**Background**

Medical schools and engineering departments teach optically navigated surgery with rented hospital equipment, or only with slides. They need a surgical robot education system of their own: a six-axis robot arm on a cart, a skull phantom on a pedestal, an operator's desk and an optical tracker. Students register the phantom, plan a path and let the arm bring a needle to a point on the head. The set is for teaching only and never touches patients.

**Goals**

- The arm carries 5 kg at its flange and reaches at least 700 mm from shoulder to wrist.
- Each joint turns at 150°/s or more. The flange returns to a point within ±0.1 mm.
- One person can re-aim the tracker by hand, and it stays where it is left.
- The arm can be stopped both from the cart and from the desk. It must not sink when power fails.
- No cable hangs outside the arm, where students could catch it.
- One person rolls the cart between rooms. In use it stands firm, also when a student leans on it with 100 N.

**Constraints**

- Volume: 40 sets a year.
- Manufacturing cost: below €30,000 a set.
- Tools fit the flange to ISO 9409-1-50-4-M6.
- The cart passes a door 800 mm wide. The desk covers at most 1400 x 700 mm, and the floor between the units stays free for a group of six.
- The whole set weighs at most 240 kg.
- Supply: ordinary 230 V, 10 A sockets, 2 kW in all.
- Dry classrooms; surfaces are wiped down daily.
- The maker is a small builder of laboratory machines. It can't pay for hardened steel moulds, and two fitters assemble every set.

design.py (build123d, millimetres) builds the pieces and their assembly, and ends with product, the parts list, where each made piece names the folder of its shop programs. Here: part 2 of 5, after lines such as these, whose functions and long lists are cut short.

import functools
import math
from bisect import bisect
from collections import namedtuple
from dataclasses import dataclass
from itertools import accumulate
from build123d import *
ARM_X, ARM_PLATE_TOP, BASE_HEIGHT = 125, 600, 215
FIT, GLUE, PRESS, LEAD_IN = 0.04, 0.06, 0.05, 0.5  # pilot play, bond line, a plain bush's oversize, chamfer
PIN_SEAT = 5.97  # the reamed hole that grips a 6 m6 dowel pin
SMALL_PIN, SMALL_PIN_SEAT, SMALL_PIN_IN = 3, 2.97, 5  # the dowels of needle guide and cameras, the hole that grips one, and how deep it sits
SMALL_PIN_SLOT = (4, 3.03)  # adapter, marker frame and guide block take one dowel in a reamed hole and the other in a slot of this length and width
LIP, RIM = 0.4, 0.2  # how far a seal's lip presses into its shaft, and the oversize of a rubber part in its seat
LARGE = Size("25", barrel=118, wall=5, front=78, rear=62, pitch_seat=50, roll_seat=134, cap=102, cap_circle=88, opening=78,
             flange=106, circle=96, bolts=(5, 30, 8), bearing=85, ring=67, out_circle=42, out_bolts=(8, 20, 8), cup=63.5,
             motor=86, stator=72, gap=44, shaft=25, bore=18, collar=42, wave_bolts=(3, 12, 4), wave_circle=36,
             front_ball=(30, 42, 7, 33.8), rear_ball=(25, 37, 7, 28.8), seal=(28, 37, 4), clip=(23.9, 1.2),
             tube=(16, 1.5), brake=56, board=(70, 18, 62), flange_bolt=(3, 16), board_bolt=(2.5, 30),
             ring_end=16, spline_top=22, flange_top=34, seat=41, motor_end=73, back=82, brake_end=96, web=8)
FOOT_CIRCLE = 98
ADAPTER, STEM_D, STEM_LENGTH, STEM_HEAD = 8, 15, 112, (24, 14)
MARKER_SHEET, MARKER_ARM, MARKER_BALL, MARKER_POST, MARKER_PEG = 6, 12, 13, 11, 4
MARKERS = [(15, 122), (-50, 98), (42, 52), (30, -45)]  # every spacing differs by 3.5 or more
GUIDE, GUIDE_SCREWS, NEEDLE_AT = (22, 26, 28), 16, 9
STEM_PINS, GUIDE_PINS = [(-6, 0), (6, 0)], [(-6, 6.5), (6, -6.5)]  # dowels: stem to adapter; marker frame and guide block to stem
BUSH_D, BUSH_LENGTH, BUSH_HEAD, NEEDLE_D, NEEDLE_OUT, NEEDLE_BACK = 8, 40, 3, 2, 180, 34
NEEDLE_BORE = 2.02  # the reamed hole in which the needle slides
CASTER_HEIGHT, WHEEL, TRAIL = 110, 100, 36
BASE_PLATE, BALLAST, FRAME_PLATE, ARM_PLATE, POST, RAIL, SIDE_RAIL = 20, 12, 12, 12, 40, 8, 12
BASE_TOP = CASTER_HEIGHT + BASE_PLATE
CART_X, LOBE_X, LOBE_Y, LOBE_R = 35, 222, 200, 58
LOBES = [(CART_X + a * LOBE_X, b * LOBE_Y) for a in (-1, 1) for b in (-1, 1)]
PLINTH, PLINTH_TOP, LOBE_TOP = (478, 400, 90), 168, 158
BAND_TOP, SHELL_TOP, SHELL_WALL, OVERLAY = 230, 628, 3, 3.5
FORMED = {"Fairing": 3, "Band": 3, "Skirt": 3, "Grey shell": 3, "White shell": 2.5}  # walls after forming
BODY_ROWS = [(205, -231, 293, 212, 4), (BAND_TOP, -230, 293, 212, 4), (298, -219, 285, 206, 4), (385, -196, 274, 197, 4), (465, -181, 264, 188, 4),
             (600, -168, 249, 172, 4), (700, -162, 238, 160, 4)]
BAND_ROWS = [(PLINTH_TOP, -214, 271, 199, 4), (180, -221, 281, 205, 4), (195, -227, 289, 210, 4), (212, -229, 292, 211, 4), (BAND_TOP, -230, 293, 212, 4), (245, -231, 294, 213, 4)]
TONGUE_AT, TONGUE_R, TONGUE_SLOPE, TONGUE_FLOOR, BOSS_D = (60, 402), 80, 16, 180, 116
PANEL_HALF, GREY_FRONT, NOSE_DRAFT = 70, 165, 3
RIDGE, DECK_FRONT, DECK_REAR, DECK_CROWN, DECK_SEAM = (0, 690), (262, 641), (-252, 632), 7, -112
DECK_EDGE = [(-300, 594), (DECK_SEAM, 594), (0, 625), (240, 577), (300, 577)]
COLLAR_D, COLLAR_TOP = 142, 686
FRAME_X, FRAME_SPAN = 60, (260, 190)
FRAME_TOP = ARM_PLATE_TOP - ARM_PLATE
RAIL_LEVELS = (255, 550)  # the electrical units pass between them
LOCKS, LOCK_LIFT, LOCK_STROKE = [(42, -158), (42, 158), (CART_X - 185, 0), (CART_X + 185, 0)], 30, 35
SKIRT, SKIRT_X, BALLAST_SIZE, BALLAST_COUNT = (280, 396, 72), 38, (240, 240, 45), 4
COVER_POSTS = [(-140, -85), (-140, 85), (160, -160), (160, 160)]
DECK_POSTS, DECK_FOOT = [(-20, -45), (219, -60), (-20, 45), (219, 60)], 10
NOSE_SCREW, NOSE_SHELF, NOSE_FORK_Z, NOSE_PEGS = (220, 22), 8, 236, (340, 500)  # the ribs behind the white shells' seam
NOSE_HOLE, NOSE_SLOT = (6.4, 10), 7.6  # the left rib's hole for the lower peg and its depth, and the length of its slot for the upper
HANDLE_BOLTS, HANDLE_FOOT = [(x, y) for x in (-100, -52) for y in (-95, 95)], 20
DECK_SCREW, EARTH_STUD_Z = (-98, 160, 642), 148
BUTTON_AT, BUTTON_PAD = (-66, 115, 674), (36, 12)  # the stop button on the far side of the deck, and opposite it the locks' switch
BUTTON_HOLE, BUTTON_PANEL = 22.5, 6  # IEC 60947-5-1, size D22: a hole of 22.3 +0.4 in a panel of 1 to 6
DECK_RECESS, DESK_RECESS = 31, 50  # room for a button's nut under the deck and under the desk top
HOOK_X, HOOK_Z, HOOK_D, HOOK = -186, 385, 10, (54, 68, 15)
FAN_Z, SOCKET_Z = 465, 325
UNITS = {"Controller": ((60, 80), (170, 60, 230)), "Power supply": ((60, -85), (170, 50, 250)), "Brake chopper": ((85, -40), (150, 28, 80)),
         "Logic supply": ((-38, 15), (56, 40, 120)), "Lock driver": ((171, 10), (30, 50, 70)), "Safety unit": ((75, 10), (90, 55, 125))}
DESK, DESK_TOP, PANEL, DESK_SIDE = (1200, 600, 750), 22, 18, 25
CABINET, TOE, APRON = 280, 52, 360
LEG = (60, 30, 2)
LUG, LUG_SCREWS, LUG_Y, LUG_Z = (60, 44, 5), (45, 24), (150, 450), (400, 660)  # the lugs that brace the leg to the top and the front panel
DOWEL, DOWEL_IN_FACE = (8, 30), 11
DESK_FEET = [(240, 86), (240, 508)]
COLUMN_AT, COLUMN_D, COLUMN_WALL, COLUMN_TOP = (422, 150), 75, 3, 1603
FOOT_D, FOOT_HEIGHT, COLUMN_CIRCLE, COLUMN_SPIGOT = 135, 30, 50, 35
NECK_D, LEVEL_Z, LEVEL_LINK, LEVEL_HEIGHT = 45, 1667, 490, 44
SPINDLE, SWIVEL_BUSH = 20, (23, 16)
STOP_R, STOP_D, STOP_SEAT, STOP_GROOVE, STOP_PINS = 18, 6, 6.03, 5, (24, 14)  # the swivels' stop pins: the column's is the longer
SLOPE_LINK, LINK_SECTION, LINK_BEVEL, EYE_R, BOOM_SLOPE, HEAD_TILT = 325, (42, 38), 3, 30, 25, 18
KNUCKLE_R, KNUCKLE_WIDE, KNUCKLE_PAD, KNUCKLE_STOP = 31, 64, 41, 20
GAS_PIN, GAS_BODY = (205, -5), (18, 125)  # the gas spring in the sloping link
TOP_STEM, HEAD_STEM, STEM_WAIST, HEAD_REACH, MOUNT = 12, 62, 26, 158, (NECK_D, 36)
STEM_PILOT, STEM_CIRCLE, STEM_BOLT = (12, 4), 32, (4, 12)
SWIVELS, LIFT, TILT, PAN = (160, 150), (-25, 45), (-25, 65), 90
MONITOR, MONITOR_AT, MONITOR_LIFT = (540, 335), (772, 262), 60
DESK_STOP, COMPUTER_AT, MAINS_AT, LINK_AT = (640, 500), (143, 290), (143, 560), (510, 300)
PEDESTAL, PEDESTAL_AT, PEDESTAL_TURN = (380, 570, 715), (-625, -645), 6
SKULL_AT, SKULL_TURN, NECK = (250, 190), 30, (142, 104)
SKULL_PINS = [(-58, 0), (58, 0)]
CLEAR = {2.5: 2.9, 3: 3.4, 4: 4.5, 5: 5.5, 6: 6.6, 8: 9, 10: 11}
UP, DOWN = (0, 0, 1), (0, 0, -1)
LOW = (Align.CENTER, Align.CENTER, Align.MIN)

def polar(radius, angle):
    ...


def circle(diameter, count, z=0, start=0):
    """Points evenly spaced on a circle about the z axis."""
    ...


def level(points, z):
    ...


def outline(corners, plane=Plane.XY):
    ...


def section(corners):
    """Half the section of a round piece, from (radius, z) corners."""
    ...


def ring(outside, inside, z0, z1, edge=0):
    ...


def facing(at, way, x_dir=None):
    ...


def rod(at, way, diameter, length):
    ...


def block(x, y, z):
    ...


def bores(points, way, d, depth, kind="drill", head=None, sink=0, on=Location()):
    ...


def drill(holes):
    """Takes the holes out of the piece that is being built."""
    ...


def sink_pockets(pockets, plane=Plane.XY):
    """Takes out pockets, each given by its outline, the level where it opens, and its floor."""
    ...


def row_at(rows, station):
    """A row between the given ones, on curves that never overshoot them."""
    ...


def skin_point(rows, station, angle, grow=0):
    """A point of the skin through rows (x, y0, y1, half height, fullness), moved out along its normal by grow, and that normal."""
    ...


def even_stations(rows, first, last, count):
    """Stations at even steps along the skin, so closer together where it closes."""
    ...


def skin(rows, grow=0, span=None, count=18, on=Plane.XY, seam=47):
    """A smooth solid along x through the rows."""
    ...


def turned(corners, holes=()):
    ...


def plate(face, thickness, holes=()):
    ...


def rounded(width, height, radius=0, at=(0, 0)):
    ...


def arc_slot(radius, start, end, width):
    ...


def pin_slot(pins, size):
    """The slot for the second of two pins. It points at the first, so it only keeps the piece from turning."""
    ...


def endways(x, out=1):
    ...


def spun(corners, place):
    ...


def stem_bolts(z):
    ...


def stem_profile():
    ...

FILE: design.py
def guide_bolts(z):
    return [(0, -GUIDE_SCREWS / 2, z), (0, GUIDE_SCREWS / 2, z)]


def stem_holes():
    pins = [h for points, z, way in ((STEM_PINS, 0, UP), (GUIDE_PINS, STEM_LENGTH, DOWN)) for h in bores(level(points, z), way, SMALL_PIN_SEAT, SMALL_PIN_IN, "blind ream")]
    return bores(stem_bolts(0), UP, 4, 11.5, "blind tap") + bores(guide_bolts(STEM_LENGTH), DOWN, 3, 8, "blind tap") + pins


def make_stem():
    with BuildPart() as part:
        revolve(section(stem_profile()), Axis.Z)
        revolve(section([(0, 0), (1.4, 0), (0, 2.4)]), Axis.Z, mode=Mode.SUBTRACT)  # centre hole
        drill(stem_holes())
    return part.part


def guide_slot(mouth, floor):
    return [(pin_slot(GUIDE_PINS, SMALL_PIN_SLOT), mouth, floor)]


def marker_frame_holes():
    return (bores(guide_bolts(MARKER_SHEET), DOWN, CLEAR[3], MARKER_SHEET) + bores([(z, y, MARKER_SHEET) for y, z in MARKERS], DOWN, MARKER_PEG, MARKER_SHEET, "ream")
            + bores(level(GUIDE_PINS[:1], MARKER_SHEET), DOWN, SMALL_PIN, MARKER_SHEET, "ream"))


def make_marker_frame():
    with BuildPart() as part:
        with BuildSketch():
            Circle(GUIDE[1] / 2 + 1)
            for y, z in MARKERS:
                SlotCenterPoint((z / 2, y / 2), (z, y), MARKER_ARM)
        extrude(amount=MARKER_SHEET)
        drill(marker_frame_holes())
        sink_pockets(guide_slot(MARKER_SHEET, 0))
    return part.part


def marker_post_profile():
    peg = (MARKER_PEG - GLUE) / 2
    return [(0, -MARKER_SHEET), (peg, -MARKER_SHEET, -0.3), (peg, 0), (3, 0), (3, MARKER_POST - 6.3), (1.5, MARKER_POST - 6.3), (1.5, MARKER_POST, -0.3), (0, MARKER_POST)]


@functools.cache
def make_marker_post():
    return turned(marker_post_profile())


@functools.cache
def make_marker_ball():
    with BuildPart() as part:
        Sphere(MARKER_BALL / 2)
        add([rod((0, 0, 0.3), DOWN, 3 - FIT, 8), rod((0, 0, -6.3), DOWN, 8, 1)], mode=Mode.SUBTRACT)
    return part.part


GUIDE_PIN_ROOM = SMALL_PIN_IN + 0.5  # depth of the block's dowel hole and slot


def guide_block_holes():
    return (bores(guide_bolts(GUIDE[0]), DOWN, CLEAR[3], GUIDE[0], head=(6, 3)) + bores([(GUIDE[2] / 2, 0, NEEDLE_AT)], (-1, 0, 0), BUSH_D, GUIDE[2], "ream")
            + bores([(0, 0, GUIDE[0])], DOWN, 4, GUIDE[0] - NEEDLE_AT - 2, "tap") + bores(level(GUIDE_PINS[:1], 0), UP, SMALL_PIN, GUIDE_PIN_ROOM, "blind ream"))


def make_guide_block():
    with BuildPart() as part:
        extrude(outline(rounded(GUIDE[2], GUIDE[1], 4)), GUIDE[0], dir=UP)
        drill(guide_block_holes())
        sink_pockets(guide_slot(0, GUIDE_PIN_ROOM))
    return part.part


def guide_bush_profile():
    r, seat, top = (BUSH_D - GLUE) / 2, GUIDE[2] / 2, GUIDE[2] / 2 + BUSH_HEAD
    return [(0, top), (6, top, -LEAD_IN), (6, seat), (r, seat), (r, top - BUSH_LENGTH, -1.5), (0, top - BUSH_LENGTH)]


def guide_bush_holes():
    top, guided = GUIDE[2] / 2 + BUSH_HEAD, 22
    return (bores([(0, 0, top - BUSH_LENGTH)], UP, 3, BUSH_LENGTH - guided, "blind") + bores([(0, 0, top)], DOWN, NEEDLE_BORE, guided, "ream")
            + bores([(BUSH_D / 2 + 0.1, 0, 0)], (-1, 0, 0), 4.2, 4, "blind"))


def make_guide_bush():
    return turned(guide_bush_profile(), guide_bush_holes())


NEEDLE_FEED = NEEDLE_BACK - GUIDE[2] / 2 - BUSH_HEAD  # until its hub meets the bush
THUMB_THREAD = GUIDE[0] - NEEDLE_AT - NEEDLE_D / 2 + 1.5  # two turns more than it takes to reach the needle
THUMB_SHANK = THUMB_THREAD + 2


def thumbscrew_profile():
    return [(0, 0), (2, 0, -0.4), (2, THUMB_SHANK), (5, THUMB_SHANK, -0.4), (5, THUMB_SHANK + 6, -0.4), (0, THUMB_SHANK + 6)]


def make_thumbscrew():
    return turned(thumbscrew_profile())


def make_needle():
    r = NEEDLE_D / 2
    return turned([(0, -NEEDLE_OUT), (r, -NEEDLE_OUT, 0.9), (r, NEEDLE_BACK), (2.5, NEEDLE_BACK), (2.5, NEEDLE_BACK + 12, 1), (0, NEEDLE_BACK + 12)])


# ================================================================ cart: most of its covers are drawn where they stand
UPRIGHT = Plane((0, 0, 0), x_dir=UP, z_dir=(0, 1, 0))  # rows that run up the body
SIDE_VIEW = Plane.XZ


def corners_of(x, y, at=(0, 0)):
    return [(at[0] + a * x / 2, at[1] + b * y / 2) for a in (-1, 1) for b in (-1, 1)]


def lobe_faces(grow, z):
    """The four lobes that carry the casters, each running in toward the middle."""
    faces = []
    for x, y in LOBES:
        turn = math.degrees(math.atan2(y, x - CART_X))
        faces.append(Location((x, y, z), (0, 0, turn)) * outline(rounded(2 * (LOBE_R + grow) + 70, 2 * (LOBE_R + grow), LOBE_R + grow, (-35, 0))))
    return faces


BALLAST_BOLTS = corners_of(140, 120, (SKIRT_X, 0))
SKIRT_SCREWS = corners_of(60, 190, (SKIRT_X, 0))
BALLAST_LOW = CASTER_HEIGHT - BALLAST_COUNT * BALLAST
PLATE_BOLTS = corners_of(180, 184, (FRAME_X + 40, 0))
FLOOR_TOP = BASE_TOP + FRAME_PLATE
EARTH_SCREW, EARTH_BLOCK, EARTH_BLOCK_X = (-165, 45), 12, -196
HATCH, HATCH_X = (224, 126, 15), FRAME_X + 10


def base_plate_holes():
    top = BASE_PLATE
    return (bores(level(LOBES + LOCKS, top), DOWN, 12, top, "tap") + bores(level(BALLAST_BOLTS, top), DOWN, CLEAR[10], top)
            + bores(level(COVER_POSTS + [EARTH_SCREW], top), DOWN, 5, 10, "blind tap"))


def make_base_plate():
    with BuildPart() as part:
        with BuildSketch() as plan:
            add(outline(rounded(PLINTH[0] + 4, PLINTH[1] + 4, PLINTH[2], (CART_X, 0))))
            add(lobe_faces(2, 0))
            fillet([v for v in plan.vertices() if abs(abs(v.Y) - PLINTH[1] / 2 - 2) < 3 and abs(v.X - CART_X) < LOBE_X - 40
                    or abs(abs(v.X - CART_X) - PLINTH[0] / 2 - 2) < 3 and abs(v.Y) < LOBE_Y - 40], 12)
        extrude(amount=BASE_PLATE)
        drill(base_plate_holes())
    return part.part


def earth_block_holes():
    return bores([(0, 0, EARTH_BLOCK)], DOWN, 12, EARTH_BLOCK, "tap")


def make_earth_block():  # it carries the equalisation stud
    foot = BASE_TOP - EARTH_STUD_Z
    return plate(outline([(-16, foot), (16, foot), (16, 12, 6), (-16, 12, 6)]), EARTH_BLOCK, earth_block_holes())


def ballast_holes():
    return bores(level(BALLAST_BOLTS, BALLAST), DOWN, 12, BALLAST) + bores(level(SKIRT_SCREWS, BALLAST), DOWN, 5, BALLAST, "tap")


@functools.cache
def make_ballast():
    return plate(outline(rounded(*BALLAST_SIZE, (SKIRT_X, 0))), BALLAST, ballast_holes())


def unit_feet(name):
    (x, y), size = UNITS[name]
    return [(x + a * (size[0] / 2 + 10), y) for a in (-1, 1)]


def frame_outline():
    return outline(rounded(FRAME_SPAN[0] + POST, FRAME_SPAN[1] + POST, 4, (FRAME_X, 0)))


def frame_floor_holes():
    feet = [foot for name in UNITS for foot in unit_feet(name)]
    return bores(level(BALLAST_BOLTS, FRAME_PLATE), DOWN, 10, FRAME_PLATE, "tap") + bores(level(feet, FRAME_PLATE), DOWN, 4, FRAME_PLATE, "tap")


def make_frame_floor():
    return plate(frame_outline(), FRAME_PLATE, frame_floor_holes())


def frame_head_holes():
    return bores(level(PLATE_BOLTS, FRAME_PLATE), DOWN, 10, FRAME_PLATE, "tap")


def make_frame_head():
    driver_ways = [foot for name in UNITS for foot in unit_feet(name) if abs(foot[0] - HATCH_X) > HATCH[0] / 2 or abs(foot[1]) > HATCH[1] / 2]
    return plate(frame_outline() - outline(rounded(*HATCH, (HATCH_X, 0))), FRAME_PLATE, frame_head_holes() + bores(level(driver_ways, FRAME_PLATE), DOWN, 12, FRAME_PLATE))


POST_LENGTH, POST_WALL = FRAME_TOP - FRAME_PLATE - FLOOR_TOP, 4


@functools.cache
def make_post():
    return plate(outline(rounded(POST, POST, 6)) - outline(rounded(POST - 2 * POST_WALL, POST - 2 * POST_WALL, 6 - POST_WALL)), POST_LENGTH)


PANEL_SCREWS = [(y, z) for z in RAIL_LEVELS for y in (-45, 45)]
RAIL_X, RAIL_Y = FRAME_X - (FRAME_SPAN[0] + POST) / 2 - RAIL, (FRAME_SPAN[1] + POST) / 2 + SIDE_RAIL  # the rails' outer faces


def rear_rail_holes():
    return bores([(y, 0, RAIL) for y, _ in PANEL_SCREWS[:2]], DOWN, 5, RAIL, "tap")


@functools.cache
def make_rear_rail():
    return plate(outline(rounded(FRAME_SPAN[1] + 10, 30, 3)), RAIL, rear_rail_holes())


def side_rail_holes():
    return bores([(0, 0, SIDE_RAIL)], DOWN, 8, SIDE_RAIL, "tap")


@functools.cache
def make_side_rail():
    return plate(outline(rounded(FRAME_SPAN[0] + 10, 50, 3)), SIDE_RAIL, side_rail_holes())


STOP_HOLE, NOSE_SCREWS = (-28, 0), [(NOSE_SCREW[0], side * NOSE_SCREW[1]) for side in (-1, 1)]


def arm_plate_holes():
    top, foot = ARM_PLATE, Pos(ARM_X, 0, 0)
    return (bores(circle(FOOT_CIRCLE, 4, top, 45), DOWN, CLEAR[8], top, on=foot) + bores(circle(FOOT_CIRCLE, 2, top), DOWN, 6.1, top, on=foot)
            + bores(level(PLATE_BOLTS, top), DOWN, CLEAR[10], top) + bores(level(DECK_POSTS + HANDLE_BOLTS + NOSE_SCREWS, top), DOWN, 5, top, "tap"))


def make_arm_plate():
    with BuildPart() as part:
        with BuildSketch():
            add(outline(rounded(372, 250, 45, (45, 0))))
            with Locations((ARM_X, 0), STOP_HOLE):
                Circle(15, mode=Mode.SUBTRACT)
        extrude(amount=ARM_PLATE)
        drill(arm_plate_holes())
    return part.part


def crowned(face, height, radius, taper=5):
    """A drafted lump with a rounded top edge."""
    with BuildPart() as part:
        extrude(face, height, dir=UP, taper=taper)
        fillet(part.faces().sort_by(Axis.Z)[-1].edges(), radius)
    return part.part


def fairing_form(grow, below=0):
    wider = grow + below * math.tan(math.radians(5))
    plinth = Pos(0, 0, BASE_TOP - below) * outline(rounded(PLINTH[0] + 2 * wider, PLINTH[1] + 2 * wider, PLINTH[2] + wider, (CART_X, 0)))
    lobes = [crowned(face, LOBE_TOP - BASE_TOP + grow + below, 20 + grow) for face in lobe_faces(wider, BASE_TOP - below)]
    return crowned(plinth, PLINTH_TOP - BASE_TOP + grow + below, 7 + grow).fuse(*lobes)


def frame_way():
    """The opening by which fairing and band go down over the frame."""
    return rounded(FRAME_SPAN[0] + POST + 22, 2 * RAIL_Y + 10, 10, (FRAME_X - 4, 0))


def fairing_holes():
    return bores(level(COVER_POSTS, PLINTH_TOP), DOWN, 6, 5) + bores([(CART_X - PLINTH[0] / 2 - 1, 0, EARTH_STUD_Z)], (1, 0, 0), 21, 8)


def make_fairing():
    with BuildPart() as part:
        add(fairing_form(0))
        add(fairing_form(-FORMED["Fairing"], 2), mode=Mode.SUBTRACT)
        split(bisect_by=Plane.XY.offset(BASE_TOP + 0.3))
        extrude(outline(frame_way()), PLINTH_TOP + 1, dir=UP, mode=Mode.SUBTRACT)
        drill(fairing_holes())
    return part.part


def band_form(grow, top=BAND_TOP):
    form = skin(BAND_ROWS, grow, (PLINTH_TOP - grow, top), 12, UPRIGHT)
    return form.fillet(5 + grow, form.faces().sort_by(Axis.Z)[0].edges())


def band_holes():
    return bores(level(COVER_POSTS, PLINTH_TOP + 4), DOWN, 6, 4)


def make_band():
    with BuildPart() as part:
        add(band_form(0))
        add(band_form(-FORMED["Band"], BAND_TOP + 2), mode=Mode.SUBTRACT)
        extrude(outline(frame_way()), PLINTH_TOP + 6, dir=UP, mode=Mode.SUBTRACT)
        drill(band_holes())
    return part.part


def skirt_form(grow, below=0):
    """The skirt as it is formed, rim down."""
    wider = grow + below * math.tan(math.radians(5))
    rim = Pos(0, 0, -below) * outline(rounded(SKIRT[0] + 2 * wider, SKIRT[1] + 2 * wider, SKIRT[2] + wider))
    return crowned(rim, CASTER_HEIGHT - 0.5 - BALLAST_LOW + FORMED["Skirt"] + grow + below, 9 + grow)


def skirt_holes():
    top, on = CASTER_HEIGHT - BALLAST_LOW + 5, Pos(-SKIRT_X, 0, 0)
    return (bores(level(SKIRT_SCREWS, top), DOWN, 6, 9, on=on) + bores(level(BALLAST_BOLTS, top), DOWN, 28, 9, on=on) + bores(level(LOCKS[:2], top), DOWN, 45, 9, on=on))


def make_skirt():
    with BuildPart() as part:
        add(skirt_form(0))
        add(skirt_form(-FORMED["Skirt"], 2), mode=Mode.SUBTRACT)
        drill(skirt_holes())
    return part.part


def tongue(radius, y):
    """The outline of the side's recess, which runs out to the rear."""
    return Pos(TONGUE_AT[0], y, TONGUE_AT[1]) * Rot(0, TONGUE_SLOPE, 0) * outline([(-330, -radius), (radius, -radius, radius), (radius, radius, radius), (-330, radius)], SIDE_VIEW)


def grey_form(grow):
    lean, floor = 0.9, BOSS_D / 2 + 4
    wider = -grow * (math.hypot(1, lean) - lean)
    recess = Solid.make_loft([tongue(floor + wider + lean * rise, -TONGUE_FLOOR - grow - rise).outer_wire() for rise in (0, 45)], True)
    form = skin(BODY_ROWS, grow, (BAND_TOP - 12, SHELL_TOP + 12), on=UPRIGHT).cut(recess).solid()
    rim = [e for e in form.faces().sort_by(SortBy.AREA)[-1].edges() if 280 < (e @ 0.5).Z < 600 and (e @ 0.5).Y < -100 and abs((e @ 0).Z - (e @ 1).Z) < 300]
    return form.fillet(6 + grow, rim)


def shell_box(front, inner):
    return block((-300, front), (-300, -inner), (BAND_TOP + 0.3, SHELL_TOP))


def grey_shell_holes():
    return bores([(TONGUE_AT[0], -TONGUE_FLOOR - 1, TONGUE_AT[1])], (0, 1, 0), 12, 6)


@functools.cache
def make_grey_shell(side):
    with BuildPart() as part:
        if side > 0:
            add(make_grey_shell(-1).mirror(Plane.XZ))
        else:
            add(grey_form(0))
            add(shell_box(GREY_FRONT, PANEL_HALF + 0.5), mode=Mode.INTERSECT)
            add(grey_form(-FORMED["Grey shell"]), mode=Mode.SUBTRACT)
            drill(grey_shell_holes())
    return part.part


def white_edge():
    """What is cut from the white shell, seen from the side."""
    def along(length, across):
        c, s = polar(1, -TONGUE_SLOPE)
        return TONGUE_AT[0] + length * c - across * s, TONGUE_AT[1] + length * s + across * c
    r = TONGUE_R
    return [(-99, SHELL_TOP + 10), (-300, SHELL_TOP + 10), (-300, BAND_TOP - 10), (-144, BAND_TOP - 10), (-126, 295, 150), (*along(-140, -r), 4),
            (*along(r, -r), r), (*along(r, r), r), (*along(-186, r), 60)]


def white_form(grow):
    """The right half of the body, which leans back from the front seam for draft."""
    wires, slope = [], math.tan(math.radians(NOSE_DRAFT))
    for z in even_stations(BODY_ROWS, BAND_TOP - 12, SHELL_TOP + 12, 14):
        points = [skin_point(BODY_ROWS, z, angle, OVERLAY + grow)[0] for angle in range(4, -152, -5)]
        points = [p + Vector(0, slope * p.Z * math.exp(-(p.Z / 120) ** 2), 0) for p in points]
        foot = Vector(z, points[-1].Y - 10, points[0].Z)
        wires.append(UPRIGHT * Wire([Edge.make_spline(points, parameters=list(range(len(points)))), Edge.make_line(points[-1], foot), Edge.make_line(foot, points[0])]))
    return Solid.make_loft(wires)


@functools.cache
def make_white_shell(side):
    with BuildPart() as part:
        if side > 0:
            add(make_white_shell(-1).mirror(Plane.XZ))
        else:
            add(white_form(0))
            add(shell_box(320, 0.4), mode=Mode.INTERSECT)
            add(white_form(-FORMED["White shell"]), mode=Mode.SUBTRACT)
            extrude(outline(white_edge(), SIDE_VIEW), 300, dir=(0, -1, 0), mode=Mode.SUBTRACT)
    return part.part


def nose_x(z):
    """The inside of the white shells at their seam."""
    return row_at(BODY_ROWS, z)[2] + OVERLAY - FORMED["White shell"]


@functools.cache
def nose_rib_form():
    """The right rib: a strip behind the seam, a tab that lies on the arm plate, and a fork that embraces the frame's front post."""
    top, post_x, post_y = ARM_PLATE_TOP + NOSE_SHELF, FRAME_X + FRAME_SPAN[0] / 2, -(FRAME_SPAN[1] + POST) / 2 - 0.2
    rear, front, seam = post_x - POST / 2 - 0.2, post_x + POST / 2 + 0.2, -0.1
    with BuildPart() as part:
        extrude(Pos(0, seam, 0) * outline([(nose_x(NOSE_FORK_Z) - 17, NOSE_FORK_Z), (320, NOSE_FORK_Z), (320, top), (nose_x(top) - 16, top)], SIDE_VIEW), 14, dir=(0, -1, 0))
        extrude(Pos(0, 0, ARM_PLATE_TOP) * outline([(NOSE_SCREW[0] - 12, seam), (NOSE_SCREW[0] - 12, -44, 8), (320, -44), (320, seam)]), NOSE_SHELF, dir=UP)
        fork = [(250, seam), (front, -60), (front, post_y), (rear, post_y), (rear, post_y + 20, -3), (rear - 10, post_y + 20), (rear - 10, post_y - 14, 8), (320, post_y - 14), (320, seam)]
        extrude(Pos(0, 0, NOSE_FORK_Z) * outline(fork), NOSE_SHELF, dir=UP)
        add(white_form(-FORMED["White shell"] - 0.1), mode=Mode.INTERSECT)
        drill(bores(level(NOSE_SCREWS[:1], top), DOWN, CLEAR[5] + 0.5, NOSE_SHELF))
    return part.part


def make_nose_rib(side):  # two pegs of the right rib enter the left, and keep the seam flush
    pegs = [(nose_x(z) - 8, 0, z) for z in NOSE_PEGS]
    with BuildPart() as part:
        if side > 0:
            add(nose_rib_form().mirror(Plane.XZ))
            drill(bores(pegs[:1], (0, 1, 0), *NOSE_HOLE))
            sink_pockets([(pin_slot([(x, z) for x, _, z in pegs], (NOSE_SLOT, NOSE_HOLE[0])), 0, -NOSE_HOLE[1])], SIDE_VIEW)
        else:
            add(nose_rib_form())
            add([spun(ring(6, 0, -2, 8, 1), facing(p, (0, 1, 0))) for p in pegs])
    return part.part


TAPE = (25, 1.6)  # foam mounting tape, which joins the grey and the white shell for good


def tape_places(side):
    gap = OVERLAY - FORMED["White shell"]
    spots = [skin_point(BODY_ROWS, z, side * angle, gap / 2) for z, angle in ((585, 108), (560, 70), (270, 108), (270, 72))]
    return [UPRIGHT.location * facing(point, normal) * Pos(0, 0, -TAPE[1] / 2) for point, normal in spots]


@functools.cache
def make_tape():
    return plate(outline(rounded(TAPE[0], TAPE[0], 3)), TAPE[1])


SHELL_POST = TONGUE_FLOOR - FORMED["Grey shell"] - RAIL_Y


def shell_post_profile():
    return [(0, -SIDE_RAIL), (4, -SIDE_RAIL, -0.8), (4, 0), (15, 0, -LEAD_IN), (15, SHELL_POST, -LEAD_IN), (0, SHELL_POST)]


def shell_post_holes():
    return bores([(0, 0, SHELL_POST)], DOWN, 10, 19, "blind tap") + bores([(15, 0, 14)], (-1, 0, 0), 6, 30)  # the cross hole takes a tommy bar


def stud_relief(d, z, way, width=2.65):
    """The run-out of a stud's thread under its shoulder at z: diameter, upper and lower side."""
    return d - 2.2, max(z, z + way * width), min(z, z + way * width)


def studded(profile, reliefs, holes=()):
    with BuildPart() as part:
        revolve(section(profile), Axis.Z)
        for d, top, low in reliefs:
            revolve(section(ring(d + 2.4, d, low, top)), Axis.Z, mode=Mode.SUBTRACT)
        if holes:
            drill(holes)
    return part.part


@functools.cache
def make_shell_post():
    return studded(shell_post_profile(), [stud_relief(8, 0, -1)], shell_post_holes())


BOSS_STUD, BOSS_RELIEF = 20, stud_relief(10, 0, -1, 6)


def side_boss_profile():
    r = BOSS_D / 2
    return [(0, -BOSS_STUD), (5, -BOSS_STUD, -0.9), (5, 0), (r, 0), (r, 2), (r - 5, 14, 2), (r - 9, 14), (r - 13, 8), (0, 8)]


def side_boss_holes():  # for a face spanner
    return bores(circle(40, 2, 8), DOWN, 3, 4, "blind")


@functools.cache
def make_side_boss():
    return studded(side_boss_profile(), [BOSS_RELIEF], side_boss_holes())


def roof(drop):
    """All that lies under the deck's two crowned slopes."""
    wires = []
    for x, z in (DECK_REAR, RIDGE, DECK_FRONT):
        x, z = x * 1.1, RIDGE[1] + (z - RIDGE[1]) * 1.1 - drop
        ends = [(x, 200, z - DECK_CROWN), (x, 200, 540), (x, -200, 540), (x, -200, z - DECK_CROWN)]
        wires.append(Wire([Edge.make_three_point_arc(ends[3], (x, 0, z), ends[0]), *(Edge.make_line(a, b) for a, b in zip(ends, ends[1:]))]))
    return Solid.make_loft(wires, True)


@functools.cache
def deck_form(grow):
    return skin(BODY_ROWS, OVERLAY + 1 + SHELL_WALL + grow, (560, 700), 6, UPRIGHT, 0).intersect(roof(-grow)).solid()


@functools.cache
def deck_shell():
    with BuildPart() as part:
        add(deck_form(0))
        fillet([e for e in part.edges() if (e @ 0.5).Z > 610 and abs((e @ 0.5).X) > 20], 5)
        add(deck_form(-SHELL_WALL), mode=Mode.SUBTRACT)
        extrude(outline([*DECK_EDGE, (300, 530), (-300, 530)], SIDE_VIEW), 250, both=True, mode=Mode.SUBTRACT)
    return part.part

@functools.cache
def make_deck(side):
    """The deck's halves close round the arm's base, so that they come off while the arm stays."""
    (x, y, z), (pad, thick), posts = DECK_SCREW, BUTTON_PAD, DECK_POSTS[2:]
    with BuildPart() as part:
        if side < 0:
            add(make_deck(1).mirror(Plane.XZ))
        else:
            add(deck_shell())
            revolve(Pos(ARM_X, 0, 0) * section([(0, 643), (COLLAR_D / 2, 643), (COLLAR_D / 2, COLLAR_TOP, 3), (0, COLLAR_TOP)]), Axis((ARM_X, 0, 0), UP))
            add(block((DECK_SEAM, 300), (0.15, 250), (500, 720)), mode=Mode.INTERSECT)
            add([rod((*p, ARM_PLATE_TOP), UP, 15, 100).intersect(roof(1.5)).solid() for p in posts])
            add([rod(BUTTON_AT, DOWN, pad, thick), block((x - 7, x + 7), (y - 10, y + 2.5), (z - 7, z + 7))])
            drill(bores([(ARM_X, 0, COLLAR_TOP)], DOWN, LARGE.barrel + 2, 60) + bores([(*BUTTON_AT[:2], 700)], DOWN, BUTTON_HOLE, 45, head=(pad - 3, 700 - BUTTON_AT[2]))
                  + bores([(*BUTTON_AT[:2], BUTTON_AT[2] - thick)], UP, DECK_RECESS, thick - BUTTON_PANEL)
                  + bores(level(posts, 700), DOWN, CLEAR[5] + 0.3, 700 - ARM_PLATE_TOP, head=(10, 700 - ARM_PLATE_TOP - DECK_FOOT))
                  + bores([(x, y + 15, z)], (0, -1, 0), CLEAR[4], 26, head=(9, 15)))
    return part.part


def make_handle():
    x, y, z = DECK_SCREW
    with BuildPart() as part:
        with BuildSketch(Plane.XY.offset(DECK_EDGE[0][1])):
            add(outline([(DECK_REAR[0], -150, 45), (DECK_SEAM - 4, -150), (DECK_SEAM - 4, 150), (DECK_REAR[0], 150, 45)]))
            add(outline(rounded(42, 220, 18, (DECK_REAR[0] + 52, 0))), mode=Mode.SUBTRACT)
        extrude(amount=80)
        split(bisect_by=Plane((DECK_REAR[0], 0, DECK_REAR[1] - 3), z_dir=(-0.19, 0, 1)), keep=Keep.BOTTOM)
        fillet([e for e in part.edges() if abs((e % 0.5).Z) < 0.9 and (e @ 0.5).X < DECK_SEAM - 22], 6)
        add(skin(BODY_ROWS, OVERLAY + 1 + SHELL_WALL / 2, (560, 700), 6, UPRIGHT, 0), mode=Mode.SUBTRACT)
        add(deck_shell().intersect(block((-300, DECK_SEAM - 0.4), (-250, 250), (500, 720))).solid())
        add(deck_form(-2).intersect(block((-300, DECK_SEAM - 1), (-250, 250), (SHELL_TOP + 2, 720))).solid())  # a beam over the shells joins the grip to its two feet
        front, side = HANDLE_BOLTS[-1]
        foot = [(DECK_SEAM - 24, ARM_PLATE_TOP), (front + 12, ARM_PLATE_TOP), (front + 12, ARM_PLATE_TOP + HANDLE_FOOT, 3), (DECK_SEAM - 1, ARM_PLATE_TOP + HANDLE_FOOT, 4),
                (DECK_SEAM - 1, SHELL_TOP + 6), (DECK_SEAM - 24, SHELL_TOP + 6)]
        for s in (-1, 1):
            extrude(Pos(0, s * side, 0) * outline(foot, SIDE_VIEW), HANDLE_FOOT / 2, both=True)
            add(block((DECK_SEAM - 2, x + 7), (s * (y - 28), s * (y - 10)), (z - 7, z + 7)))
            drill(bores([(x, s * (y - 10), z)], (0, -s, 0), 3.2, 14))
        drill(bores(level(HANDLE_BOLTS, ARM_PLATE_TOP), UP, 5.8, HANDLE_FOOT))
    return part.part


FAN_X, FAN_SCREWS, SOCKET_X, SOCKET_EAR, INTAKE_Z = -164, 71.5, -198, 10, 268
PANEL_SOCKETS = {"Mains inlet": (-22, (50, 30)), "Network socket": (34, (20, 24))}  # y, cut-out


def fan_screws():
    return [(FAN_X, y, z) for y, z in corners_of(FAN_SCREWS, FAN_SCREWS, (0, FAN_Z))]


def socket_screws(name):
    y, (_, high) = PANEL_SOCKETS[name]
    return [(SOCKET_X, y, SOCKET_Z + s * (high + SOCKET_EAR) / 2) for s in (-1, 1)]


def make_rear_panel():
    outside, inside, middle = (skin(BODY_ROWS, grow, (BAND_TOP - 12, SHELL_TOP), on=UPRIGHT) for grow in (0, -SHELL_WALL, -SHELL_WALL / 2))
    pads = [*(rod((RAIL_X, y, z), (-1, 0, 0), 17, 150) for y, z in PANEL_SCREWS), *(rod(p, (-1, 0, 0), 10, 40) for p in fan_screws()),
            rod((HOOK_X + 6, 0, HOOK_Z), (-1, 0, 0), 22, 40), block((SOCKET_X + 9, -260), (-53, 50), (SOCKET_Z - 29, SOCKET_Z + 29))]
    duct = spun(ring(82, 76, 0, 40), facing((FAN_X, 0, FAN_Z), (-1, 0, 0)))  # from the fan to its slots
    with BuildPart() as part:
        add(block((-300, 0), (-PANEL_HALF, PANEL_HALF), (BAND_TOP + 0.3, DECK_EDGE[0][1] - 0.5)))
        add(outside, mode=Mode.INTERSECT)
        add(inside, mode=Mode.SUBTRACT)
        vents = [*(FAN_Z + 8 * k for k in range(-4, 5)), *(INTAKE_Z + 8 * k for k in range(-3, 4))]  # air leaves by the fan and comes in below the sockets
        add([block((-260, FAN_X), (-28, 28), (z - 2, z + 2)) for z in vents], mode=Mode.SUBTRACT)
        add([pad.intersect(middle).solid() for pad in (*pads, duct)])
        for name, (y, (wide, high)) in PANEL_SOCKETS.items():
            for x, aside, above in ((SOCKET_X + 10, 0.4, 0.4), (SOCKET_X, 3, SOCKET_EAR + 1)):
                add(block((-260, x), (y - wide / 2 - aside, y + wide / 2 + aside), (SOCKET_Z - high / 2 - above, SOCKET_Z + high / 2 + above)), mode=Mode.SUBTRACT)
            drill(bores(socket_screws(name), (1, 0, 0), 2.2, 9))
        drill(bores([(-260, y, z) for y, z in PANEL_SCREWS], (1, 0, 0), CLEAR[5], 170, head=(11, 260 + RAIL_X - 6)) + bores(fan_screws(), (-1, 0, 0), 3.2, 10.6)
              + bores([(-230, 0, HOOK_Z)], (1, 0, 0), CLEAR[5], 60, head=(HOOK_D + 0.3, 230 + HOOK_X)))
    return part.part


def hook_holes():
    return bores([(0, 0, 0)], (-1, 0, 0), 5, 12, "blind tap")


def make_hook():
    out, rise, radius = HOOK
    with BuildPart() as part:
        with BuildLine(SIDE_VIEW) as path:
            FilletPolyline((0, 0), (-out, 0), (-out, rise), radius=radius)
        with BuildSketch(Plane.YZ):
            Circle(HOOK_D / 2)
        sweep(path=path.line)
        drill(hook_holes())
    return part.part


# ---------------------------------------------------------------- the cart's bought units
@functools.cache
def make_caster_stem():
    top = CASTER_HEIGHT
    return turned([(0, top - 40), (8, top - 40), (8, top - 34), (6, top - 34), (6, top - 7), (17, top - 7), (17, top), (6, top), (6, top + 18, -1), (0, top + 18)])


@functools.cache
def make_caster_fork():
    top, axle = CASTER_HEIGHT - 7, WHEEL / 2
    with BuildPart() as part:
        extrude(outline([(15, top, 3), (15, axle - 10, 20), (-TRAIL, axle - 32, 25), (-TRAIL - 40, axle, 20), (-TRAIL - 42, axle + 26), (-TRAIL - 58, axle + 24, 2),
                         (-TRAIL - 58, axle + 31, 2), (-TRAIL - 30, axle + 42, 20), (-18, top, 10)], SIDE_VIEW), 15, both=True)  # with its brake pedal
        revolve(section([(0, top - 33.1), (8.1, top - 33.1), (8.1, top - 26.9), (6.05, top - 26.9), (6.05, top), (0, top)]), Axis.Z, mode=Mode.SUBTRACT)
        drill(bores([(-TRAIL, 15, axle)], (0, -1, 0), 10.1, 30))
    return part.part


@functools.cache
def make_caster_wheels():
    r = WHEEL / 2
    half = [(5, 15.2), (r, 15.2, 3), (r, 35, 5), (r - 12, 36), (0, 38)]
    return turned([*half, *((c[0], -c[1], *c[2:]) for c in reversed(half))])


@functools.cache
def make_lock_body():
    top = CASTER_HEIGHT
    with BuildPart() as part:
        extrude(Pos(0, 0, top - 47) * outline(rounded(64, 46, 12)), 47, dir=UP)
        add(rod((0, 0, top), UP, 12, 18))
        revolve(section([(0, top - 47), (10.05, top - 47), (10.05, top - 8 - LOCK_STROKE), (15.1, top - 8 - LOCK_STROKE), (15.1, top - 4), (0, top - 4)]), Axis.Z, mode=Mode.SUBTRACT)
    return part.part


@functools.cache
def make_lock_foot():
    top = CASTER_HEIGHT
    return turned([(0, LOCK_LIFT), (21, LOCK_LIFT, 3), (21, top - 47), (10, top - 47), (10, top - 8), (15, top - 8), (15, top - 4), (0, top - 4)])


@functools.cache
def make_spacer(d, length, flats):
    """A hexagon spacer with a stud below and a thread above."""
    with BuildPart() as part:
        with BuildSketch():
            RegularPolygon(flats / 2, 6, major_radius=False)
        extrude(amount=length)
        add(rod((0, 0, 0), DOWN, d, 8))
        drill(bores([(0, 0, length)], DOWN, d, 12))
    return part.part


def make_unit(name):
    size = UNITS[name][1]
    with BuildPart() as part:
        extrude(outline(rounded(*size[:2], 2)), size[2], dir=UP)
        Box(size[0] + 32, min(size[1] - 6, 24), 2, align=LOW)
        with Locations(*((x, 0, size[2]) for x in range(-size[0] // 2 + 10, size[0] // 2 - 5, 8))):
            Box(3, size[1] - 12, 2, mode=Mode.SUBTRACT)
        drill(bores([(a * (size[0] / 2 + 10), 0, 2) for a in (-1, 1)], DOWN, CLEAR[4], 2))
    return part.part


def make_fan():
    with BuildPart() as part:
        extrude(outline(rounded(80, 80, 5)), 25, dir=UP)
        revolve(section(ring(76, 32, 0, 25)), Axis.Z, mode=Mode.SUBTRACT)
        with PolarLocations(27, 7):
            with Locations((0, 0, 12)):
                Box(24, 15, 1.5, rotation=(35, 0, 0))
        drill(bores(level(corners_of(FAN_SCREWS, FAN_SCREWS), 25), DOWN, CLEAR[4], 25))
    return part.part


def make_panel_socket(name):
    wide, high = PANEL_SOCKETS[name][1]
    with BuildPart() as part:
        add([block((0, 35), (-wide / 2, wide / 2), (-high / 2, high / 2)), block((-2, 0), (-wide / 2 - 2, wide / 2 + 2), (-high / 2 - SOCKET_EAR, high / 2 + SOCKET_EAR))])
        drill(bores([(0, 0, z - SOCKET_Z) for *_, z in socket_screws(name)], (-1, 0, 0), 3.2, 2))
        add(block((-2, 14), (3 - wide / 2, min(wide / 2 - 3, 27 - wide / 2)), (4 - high / 2, high / 2 - 4)), mode=Mode.SUBTRACT)
    return part.part


@functools.cache
def make_stop_button():
    return turned([(0, -38), (11, -38), (11, 0), (15, 0), (15, 8), (8, 8), (8, 14), (20, 14), (20, 22, 5), (0, 25)])


def make_lock_switch():
    with BuildPart() as part:
        revolve(section([(0, -38), (11, -38), (11, 0), (14, 0), (14, 3, 1), (0, 3)]), Axis.Z)
        extrude(outline([(-9, 3), (9, 3), (9, 6, 1), (0, 4), (-9, 6, 1)], SIDE_VIEW), 6, both=True)  # its rocker
    return part.part


def make_earth_stud():
    return turned([(0, -EARTH_BLOCK), (6, -EARTH_BLOCK, -LEAD_IN), (6, 0), (10, 0), (10, 38, 3), (0, 38)])


def make_earth_lug():
    with BuildPart() as part:
        extrude(outline([(-5, -5, 5), (18, -5, 3), (18, 5, 3), (-5, 5, 5)]), 1, dir=UP)
        add(block((9, 17), (-3.5, 3.5), (1, 4.5)))  # the crimp
        drill(bores([(0, 0, 1)], DOWN, 5.3, 1))
    return part.part


# ================================================================ desk and pedestal: each panel is drawn where it stands in its unit
UNDERSIDE = DESK[2] - DESK_TOP
LEG_X = DESK[0] - LEG[0]
LEG_SCREWS = (-200, 0, 200)
STEP, WIDE, DEEP = PANEL / 2, PEDESTAL[0] / 2, PEDESTAL[1] / 2
# Glued dowels: the panel whose edge holds them, the panel whose face they enter, the way into that face, and their places.
DOWELS = [("Cabinet floor", "Cabinet side", (1, 0, 0), [(CABINET - PANEL, y, TOE + STEP) for y in (100, 520)]),
          ("Cabinet side", "Desk front", (0, -1, 0), [(CABINET - STEP, PANEL, z) for z in (150, 400, 650)]),
          ("Cabinet floor", "Desk side", (-1, 0, 0), [(DESK_SIDE, y, TOE + STEP) for y in (100, 520)]),
          ("Desk front", "Desk side", (-1, 0, 0), [(DESK_SIDE, STEP, z) for z in (150, 650)]),
          ("Desk side", "Desk top", UP, [(DESK_SIDE / 2, y, UNDERSIDE) for y in (100, 520)]),
          ("Cabinet side", "Desk top", UP, [(CABINET - STEP, y, UNDERSIDE) for y in (100, 520)]),
          ("Desk front", "Desk top", UP, [(x, STEP, UNDERSIDE) for x in (450, 780, 1090)])]
PEDESTAL_DOWELS = [("Pedestal end", "Pedestal side", (a, 0, 0), [(a * (WIDE - PANEL), b * (DEEP - STEP), z) for b in (-1, 1) for z in (150, 600)]) for a in (-1, 1)] + [
    ("Pedestal side", "Pedestal top", UP, [(a * (WIDE - STEP), y, PEDESTAL[2] - PANEL) for a in (-1, 1) for y in (-220, 220)])]
SKULL_ON_PEDESTAL = Location((SKULL_AT[0] - WIDE, SKULL_AT[1] - DEEP, PEDESTAL[2]), (0, 0, SKULL_TURN))
# Each panel's box: x, y, z.
PANELS = {"Desk top": ((0, DESK[0]), (0, DESK[1]), (UNDERSIDE, DESK[2])), "Desk side": ((0, DESK_SIDE), (0, DESK[1]), (0, UNDERSIDE)),
          "Desk front": ((DESK_SIDE, LEG_X), (0, PANEL), (TOE, UNDERSIDE)), "Cabinet side": ((CABINET - PANEL, CABINET), (PANEL, DESK[1]), (TOE, UNDERSIDE)),
          "Cabinet floor": ((DESK_SIDE, CABINET - PANEL), (PANEL, DESK[1]), (TOE, TOE + PANEL)),
          "Pedestal top": ((-WIDE, WIDE), (-DEEP, DEEP), (PEDESTAL[2] - PANEL, PEDESTAL[2])), "Pedestal side": ((-WIDE, PANEL - WIDE), (-DEEP, DEEP), (0, PEDESTAL[2] - PANEL)),
          "Pedestal end": ((PANEL - WIDE, WIDE - PANEL), (-DEEP, PANEL - DEEP), (TOE, PEDESTAL[2] - PANEL))}
CABLE_PORT, SCREEN_PORT, PORT, COLUMN_PORT = (150, 690), MONITOR_AT, 40, 20  # the ports pass the cables' plugs


def column_bolts(z):
    return circle(COLUMN_CIRCLE, 4, z, 45)


def lug_screws(z):
    return [(LUG_SCREWS[0], a * LUG_SCREWS[1] / 2, z) for a in (-1, 1)]


# Each lug's place: x runs away from the leg, and z from the panel that it lies on.
LUGS = {"Desk top": [facing((LEG_X, y, UNDERSIDE), DOWN, (-1, 0, 0)) for y in LUG_Y], "Desk front": [facing((LEG_X, PANEL, z), (0, 1, 0), (-1, 0, 0)) for z in LUG_Z]}
LUG_PLACES = LUGS["Desk top"] + LUGS["Desk front"]


@functools.cache
def make_leg_lug():
    long, wide, thick = LUG
    return plate(outline([(0, -wide / 2), (long, -wide / 2, 8), (long, wide / 2, 8), (0, wide / 2)]), thick, bores(lug_screws(thick), DOWN, CLEAR[5], thick))


def panel_holes(name):
    within = lambda p: all(low - 0.1 <= v <= high + 0.1 for v, (low, high) in zip(p, PANELS[name]))
    holes = [h for at in LUGS.get(name, []) for h in bores(lug_screws(0), DOWN, 3.5, 15, "blind", on=at)]
    for edge, face, way, points in DOWELS + PEDESTAL_DOWELS:
        mine = [p for p in points if within(p)]
        holes += bores(mine, way, DOWEL[0], DOWEL_IN_FACE + 1, "blind") if name == face else bores(mine, -Vector(way), DOWEL[0], DOWEL[1] - DOWEL_IN_FACE + 1, "blind") if name == edge else []
    if name == "Desk top":
        holes += (bores(column_bolts(UNDERSIDE), UP, CLEAR[8], DESK_TOP, on=Pos(*COLUMN_AT)) + bores(level([COLUMN_AT], UNDERSIDE), UP, COLUMN_PORT, DESK_TOP) + bores(level([SCREEN_PORT], UNDERSIDE), UP, PORT, DESK_TOP)
                  + bores([(*DESK_STOP, UNDERSIDE)], UP, BUTTON_HOLE, DESK_TOP, head=(DESK_RECESS, DESK_TOP - BUTTON_PANEL))
                  + bores([(LEG_X + LEG[0] / 2, DESK[1] / 2 + y, UNDERSIDE) for y in LEG_SCREWS], UP, 3.5, 18, "blind"))
    if name == "Cabinet side":
        holes += bores([(CABINET - PANEL, *CABLE_PORT)], (1, 0, 0), PORT, PANEL)
    if name == "Cabinet floor":
        holes += bores(level(DESK_FEET, TOE), UP, 10, PANEL)
    if name == "Pedestal top":
        holes += bores(level(SKULL_PINS, 0), DOWN, DOWEL[0], DOWEL_IN_FACE + 1, "blind", on=SKULL_ON_PEDESTAL)
    return holes


@functools.cache
def make_panel(name):
    with BuildPart() as part:
        add(block(*PANELS[name]))
        if name == "Desk front":
            knees = [(CABINET, 0), (DESK[0], 0), (DESK[0], APRON), (CABINET, APRON, 6)]  # round corner
            extrude(outline(knees, SIDE_VIEW), PANEL, dir=(0, 1, 0), mode=Mode.SUBTRACT)
        drill(panel_holes(name))
    return part.part


def dowel_places(joints):
    return [facing(Vector(p) + Vector(way) * DOWEL_IN_FACE, -Vector(way)) for _, _, way, points in joints for p in points]


def leg_rail_holes():
    wall = LEG[2] + 0.5
    return bores([(x, LEG[1] / 2, 0) for x in LEG_SCREWS], (0, -1, 0), CLEAR[5], wall) + bores([(x, -LEG[1] / 2, 0) for x in LEG_SCREWS], (0, 1, 0), 12, wall)


@functools.cache
def make_leg_tube(length, drilled=False):
    """A side of the loop leg along x, mitred at both ends; y points out of the loop."""
    deep, high, wall = LEG
    with BuildPart() as part:
        extrude(outline(rounded(high, deep, 3), Plane.YZ) - outline(rounded(high - 2 * wall, deep - 2 * wall, 3 - wall), Plane.YZ), length / 2, both=True)
        extrude(outline([(a * (length / 2 - high / 2 + y), y) for a, y in ((-1, -high), (1, -high), (1, high), (-1, high))]), deep, both=True, mode=Mode.INTERSECT)
        if drilled:
            drill(leg_rail_holes())
    return part.part


def leg_place(outward):
    """The middle of the loop's side that faces outward (y, z)."""
    at = (LEG_X + LEG[0] / 2, DESK[1] / 2 + outward[0] * (DESK[1] - LEG[1]) / 2, UNDERSIDE / 2 + outward[1] * (UNDERSIDE - LEG[1]) / 2)
    return facing(at, (1, 0, 0), (0, outward[1], -outward[0]))


@functools.cache
def make_desk_foot():
    return turned([(0, 0), (30, 0, 2), (30, 12, 4), (12, 20), (12, TOE), (6, TOE), (6, TOE + PANEL - 1), (0, TOE + PANEL - 1)])


def make_backing_plate():
    return plate(outline(rounded(120, 120, 10)), 5, bores(column_bolts(5), DOWN, CLEAR[8], 5) + bores([(0, 0, 5)], DOWN, COLUMN_PORT, 5))


def make_monitor():
    wide, high = MONITOR
    with BuildPart() as part:
        extrude(outline(rounded(wide, high, 4), SIDE_VIEW), 14, dir=(0, 1, 0))
        loft([Pos(0, y, z) * outline(rounded(wide - less, high - less + z, 4), SIDE_VIEW) for y, z, less in ((0, 0, 10), (-20, -3, 80), (-30, -6, 150))], ruled=True)  # the back's two bevels
        extrude(Pos(0, -1, 0) * outline([(-150, -78), (-135, -high / 2), (135, -high / 2), (150, -78)], SIDE_VIEW), 40, dir=(0, -1, 0), mode=Mode.SUBTRACT)  # the bay of its sockets
        add(block((12 - wide / 2, wide / 2 - 12), (13, 15), (20 - high / 2, high / 2 - 12)), mode=Mode.SUBTRACT)
    return part.part


def make_monitor_stand():
    with BuildPart() as part:
        add(crowned(outline(rounded(205, 175, 10, (0, -18))), 18, 3))
        add(block((-25, 25), (-68, -44), (17, 238)))
        add(block((-20, 20), (-45, -30), (190, 232)))
    return part.part


def make_computer():
    with BuildPart() as part:
        extrude(outline(rounded(170, 380, 6)), 360, dir=UP)
        with Locations(*((0, 190, z) for z in range(40, 200, 12))):
            Box(120, 4, 5, mode=Mode.SUBTRACT)
    return part.part


def make_mains_box():
    with BuildPart() as part:
        extrude(outline(rounded(200, 60, 5)), 45, dir=UP)
        add(block((-12, 12), (16, 30), (12, 32)), mode=Mode.SUBTRACT)  # IEC 60320 C14
    return part.part


def make_link_box():
    with BuildPart() as part:
        extrude(outline(rounded(60, 60, 4)), 30, dir=UP)
        with Locations((22, -14, 15), (22, 14, 15)):
            Box(16, 16, 14, mode=Mode.SUBTRACT)  # the sockets of network and stop circuit
    return part.part


@functools.cache
def make_desk_grommet(hole, length):
    r = (hole + RIM) / 2
    return turned([(r - 1.5, -length), (r, -length, -LEAD_IN), (r, 0), (r + 3, 0), (r + 3, 2, 1), (r - 1.5, 2, 0.8)])


@functools.cache
def make_cable_clip(d, height):  # it stands on z = 0 and holds a cable that runs along x
    with BuildPart() as part:
        Box(16, d + 8, 1, align=LOW)
        Box(8, d + 3, height + d / 2 + 1.5, align=LOW)
        drill(bores([(-4, 0, height)], (1, 0, 0), d, 8))
        with Locations((0, 0, height)):
            Box(8, 0.6 * d, d + 3, align=LOW, mode=Mode.SUBTRACT)
    return part.part


# ================================================================ column and boom
TUBE_BORE, CABLE_BORE = (COLUMN_D - 2 * COLUMN_WALL - 0.1) / 2, 4.5
COLUMN_LENGTH = COLUMN_TOP - DESK[2] - FOOT_HEIGHT
SPINDLE_END, THRUST, SLIDE_WASHER = SWIVEL_BUSH[1] + 14, (29, 1), (32, 18, 1.5)
# Disc springs as they sit: outside, inside, thickness, height. A swivel's is 0.4 lower than free and presses with 3 kN, a hinge's 0.55 and 1.7 kN
DISC_SPRING, HINGE_SPRING = (31.5, 16.3, 1.75, 2.05), (28, 10.2, 1.25, 1.5)
SPINDLE_RELIEF = stud_relief(16, SWIVEL_BUSH[1] + 0.5, 1)


def column_foot_profile():
    r, top = COLUMN_D / 2, FOOT_HEIGHT + COLUMN_SPIGOT
    return [(10, 0), (FOOT_D / 2, 0), (FOOT_D / 2, 4, 2), (r + 3, 8, 20), (r, FOOT_HEIGHT), (TUBE_BORE, FOOT_HEIGHT), (TUBE_BORE, top, -1), (10, top)]


def column_foot_holes():
    return bores(column_bolts(0), UP, 8, 20, "blind tap")


def make_column_foot():
    return turned(column_foot_profile(), column_foot_holes())


def make_column():
    return turned(ring(COLUMN_D, COLUMN_D - 2 * COLUMN_WALL, 0, COLUMN_LENGTH))


def spindle():
    """The corners of a swivel's hollow spindle, above its shoulder at z = 0"""
    r, top = (SPINDLE - 0.05) / 2, SWIVEL_BUSH[1] + 0.5
    return [(r, 0), (r, top, -LEAD_IN), (8, top), (8, SPINDLE_END, -0.9), (CABLE_BORE, SPINDLE_END)]


STOP_OUT = THRUST[1] + STOP_GROOVE - 0.5  # how far a stop pin stands out of its shoulder


def stop_pin_hole(angle, length):
    return bores([(*polar(STOP_R, angle), 0)], DOWN, STOP_SEAT, length - STOP_OUT, "blind ream")


@functools.cache
def make_disc_spring(outside, inside, thick, high):
    return turned([(inside / 2, high - thick), (outside / 2 - 0.5, 0), (outside / 2, 0), (outside / 2, thick), (inside / 2 + 0.5, high), (inside / 2, high)])


def column_head_profile():
    r, seat = COLUMN_D / 2, COLUMN_TOP - LEVEL_Z + THRUST[1]
    return [(NECK_D / 2, 0), *spindle(), (CABLE_BORE, -30), (12.5, -30), (12.5, seat - COLUMN_SPIGOT), (TUBE_BORE, seat - COLUMN_SPIGOT, -1), (TUBE_BORE, seat), (r, seat),
            (r, seat + 6, 3), (r - 9, seat + 9), (r - 11, seat + 20, 2), (NECK_D / 2, seat + 22)]


def make_column_head():
    return studded(column_head_profile(), [SPINDLE_RELIEF], stop_pin_hole(180, STOP_PINS[0]))


def boom_stem_profile(length):
    r, waist = NECK_D / 2, STEM_WAIST / 2
    pilot, end = (STEM_PILOT[0] - FIT) / 2, -length - STEM_PILOT[1]
    neck = [(r, 20 - length, 6), (waist, 34 - length, 6), (waist, -18, 4), (r, -12)] if length > 20 else []
    return [(r, 0), *spindle(), (CABLE_BORE, end), (pilot, end, -LEAD_IN), (pilot, -length), (r, -length, -2), *neck]


def foot_bolts(z):
    return circle(STEM_CIRCLE, 4, z, 45)


def boom_stem_holes(length):
    return stop_pin_hole(0, STOP_PINS[1]) + bores(foot_bolts(-length), UP, STEM_BOLT[0], 8.4, "blind tap")


def make_boom_stem(length):
    return studded(boom_stem_profile(length), [SPINDLE_RELIEF], boom_stem_holes(length))


def stop_groove(radius, start, end):
    """The arc in which a stop pin runs from one angle to the other."""
    play = math.degrees(0.2 / radius)
    return arc_slot(radius, start + play, end - play, STOP_D + 0.4)


def swivel_holes(xs, height):
    return bores([(x, 0, height) for x in xs], DOWN, SWIVEL_BUSH[0], height, "ream", head=(35, height - SWIVEL_BUSH[1]))


def level_outline():
    return outline(rounded(LEVEL_LINK + NECK_D, NECK_D, NECK_D / 2, (LEVEL_LINK / 2, 0)))


COVER_SCREWS = [(x, y) for x in (45, LEVEL_LINK / 2, LEVEL_LINK - 45) for y in (-18, 18)]


def level_link_pockets():
    return [(outline(rounded(LEVEL_LINK - 56, 26, 7, (LEVEL_LINK / 2, 0))), LEVEL_HEIGHT, 8), (outline(rounded(LEVEL_LINK, 16, 7, (LEVEL_LINK / 2, 0))), LEVEL_HEIGHT, 28),
            (stop_groove(STOP_R, 180 - SWIVELS[0], 180 + SWIVELS[0]), 0, STOP_GROOVE), (Pos(LEVEL_LINK, 0) * stop_groove(STOP_R, -SWIVELS[1], SWIVELS[1]), 0, STOP_GROOVE)]


def level_link_holes():
    return swivel_holes((0, LEVEL_LINK), LEVEL_HEIGHT) + bores(level(COVER_SCREWS, LEVEL_HEIGHT), DOWN, 3, 8, "blind tap")


def make_level_link():
    with BuildPart() as part:
        extrude(level_outline(), LEVEL_HEIGHT, dir=UP)
        sink_pockets(level_link_pockets())
        drill(level_link_holes())
    return part.part


def make_link_cover():
    return plate(level_outline(), 2, bores(level(COVER_SCREWS, 2), DOWN, CLEAR[3], 2))


def eye_outline(radius, half, ends, reach):
    """Round eyes at the given places, joined to a straight bar with a fillet at each root."""
    with BuildSketch() as sketch:
        with Locations(*ends):
            Circle(radius)
        add(outline(reach))
        fillet([v for v in sketch.vertices() if any(abs(math.dist((v.X, v.Y), e) - radius) < 0.01 for e in ends) and abs(min(abs(v.X), abs(v.Y)) - half) < 0.01], 9)
    return sketch.sketch.face()


def slope_outline():
    return eye_outline(EYE_R, LINK_SECTION[0] / 2, [(0, 0), (SLOPE_LINK, 0)], rounded(SLOPE_LINK, LINK_SECTION[0], 0, (SLOPE_LINK / 2, 0)))


HEAD_TURN = BOOM_SLOPE + 180 - HEAD_TILT  # of the lower knuckle against the sloping link


def slope_link_slots():
    upper = stop_groove(KNUCKLE_STOP, BOOM_SLOPE - 90 - LIFT[1], BOOM_SLOPE - 90 - LIFT[0])
    lower = Pos(SLOPE_LINK, 0) * stop_groove(KNUCKLE_STOP, HEAD_TURN - 90 + TILT[0], HEAD_TURN - 90 + TILT[1])
    return [(slot, LINK_SECTION[1] / 2, -LINK_SECTION[1] / 2) for slot in (upper, lower)]


def slope_link_ways():
    """The ways of cable and gas spring, cut along the link's edges (levels along -y): over the upper eye, through the hollow underside, under both eyes"""
    slot = lambda x: outline(rounded(100, 13, 6, (x, 0)))
    return [(slot(-14), -EYE_R, -10), (outline(rounded(SLOPE_LINK - 42, 24, 7, (SLOPE_LINK / 2 - 11, 0))), EYE_R, -16), (slot(0), EYE_R, 7.5), (slot(SLOPE_LINK), EYE_R, 10)]


def slope_link_holes():
    return bores([(x, 0, LINK_SECTION[1] / 2) for x in (0, SLOPE_LINK)], DOWN, 10, LINK_SECTION[1], "ream") + bores([(*GAS_PIN, LINK_SECTION[1] / 2)], DOWN, PIN_SEAT, LINK_SECTION[1], "ream")


def make_slope_link():
    with BuildPart() as part:
        extrude(slope_outline(), LINK_SECTION[1] / 2, both=True)
        chamfer([e for k in (0, -1) for e in part.edges().group_by(Axis.Z)[k]], LINK_BEVEL)
        sink_pockets(slope_link_slots())
        sink_pockets(slope_link_ways(), SIDE_VIEW)
        drill(slope_link_holes())
    return part.part


def gas_eye(x, inward):
    """An end fitting of the gas spring, which lies along x."""
    with BuildPart() as part:
        extrude(outline([(x - inward * 6.5, -6.5, 6.5), (x + inward * 14, -6.5, 2), (x + inward * 14, 6.5, 2), (x - inward * 6.5, 6.5, 6.5)]), 5, both=True)
        drill(bores([(x, 0, 5)], DOWN, 6.1, 10))
    return part.part


GAS_ANCHOR = polar(KNUCKLE_STOP, BOOM_SLOPE - 90)
GAS_LENGTH = math.dist(GAS_PIN, GAS_ANCHOR)


def make_gas_cylinder():
    r, end = GAS_BODY[0] / 2, 13 + GAS_BODY[1]
    with BuildPart() as part:
        add([gas_eye(0, 1), spun([(0, 13), (r, 13, 2), (r, end, 1), (4.05, end), (4.05, 20), (0, 20)], endways(0))])
    return part.part


def make_gas_rod():
    with BuildPart() as part:
        add([gas_eye(GAS_LENGTH, -1), rod((GAS_LENGTH - 13, 0, 0), (-1, 0, 0), 8, 110)])
    return part.part


FORK, CAP_SEAT, PIVOT_HEAD = LINK_SECTION[1] + 2, (51.6, 3), 5.7
KNUCKLE_GROOVE = (CAP_SEAT[0] - 1.6, -0.7, -2)  # for the 1 mm O-ring that holds a cap: its diameter, its upper and its lower side
CAP_LEAD_IN = (0.8, 20)  # length and angle of the cone that leads the O-ring into its seat, to ISO 3601-2; tumbling rounds its edges
SPRING_SEAT = KNUCKLE_WIDE / 2 - CAP_SEAT[1] - PIVOT_HEAD
KNUCKLE_FACE = facing((0, KNUCKLE_PAD, 0), (0, 1, 0), (1, 0, 0))  # where its stem stands
BRIDGE, BRIDGE_HEAD = KNUCKLE_PAD - EYE_R - 2, 4.3


def knuckle_outline():
    return eye_outline(KNUCKLE_R, 20, [(0, 0)], rounded(40, KNUCKLE_PAD, 0, (0, KNUCKLE_PAD / 2)))
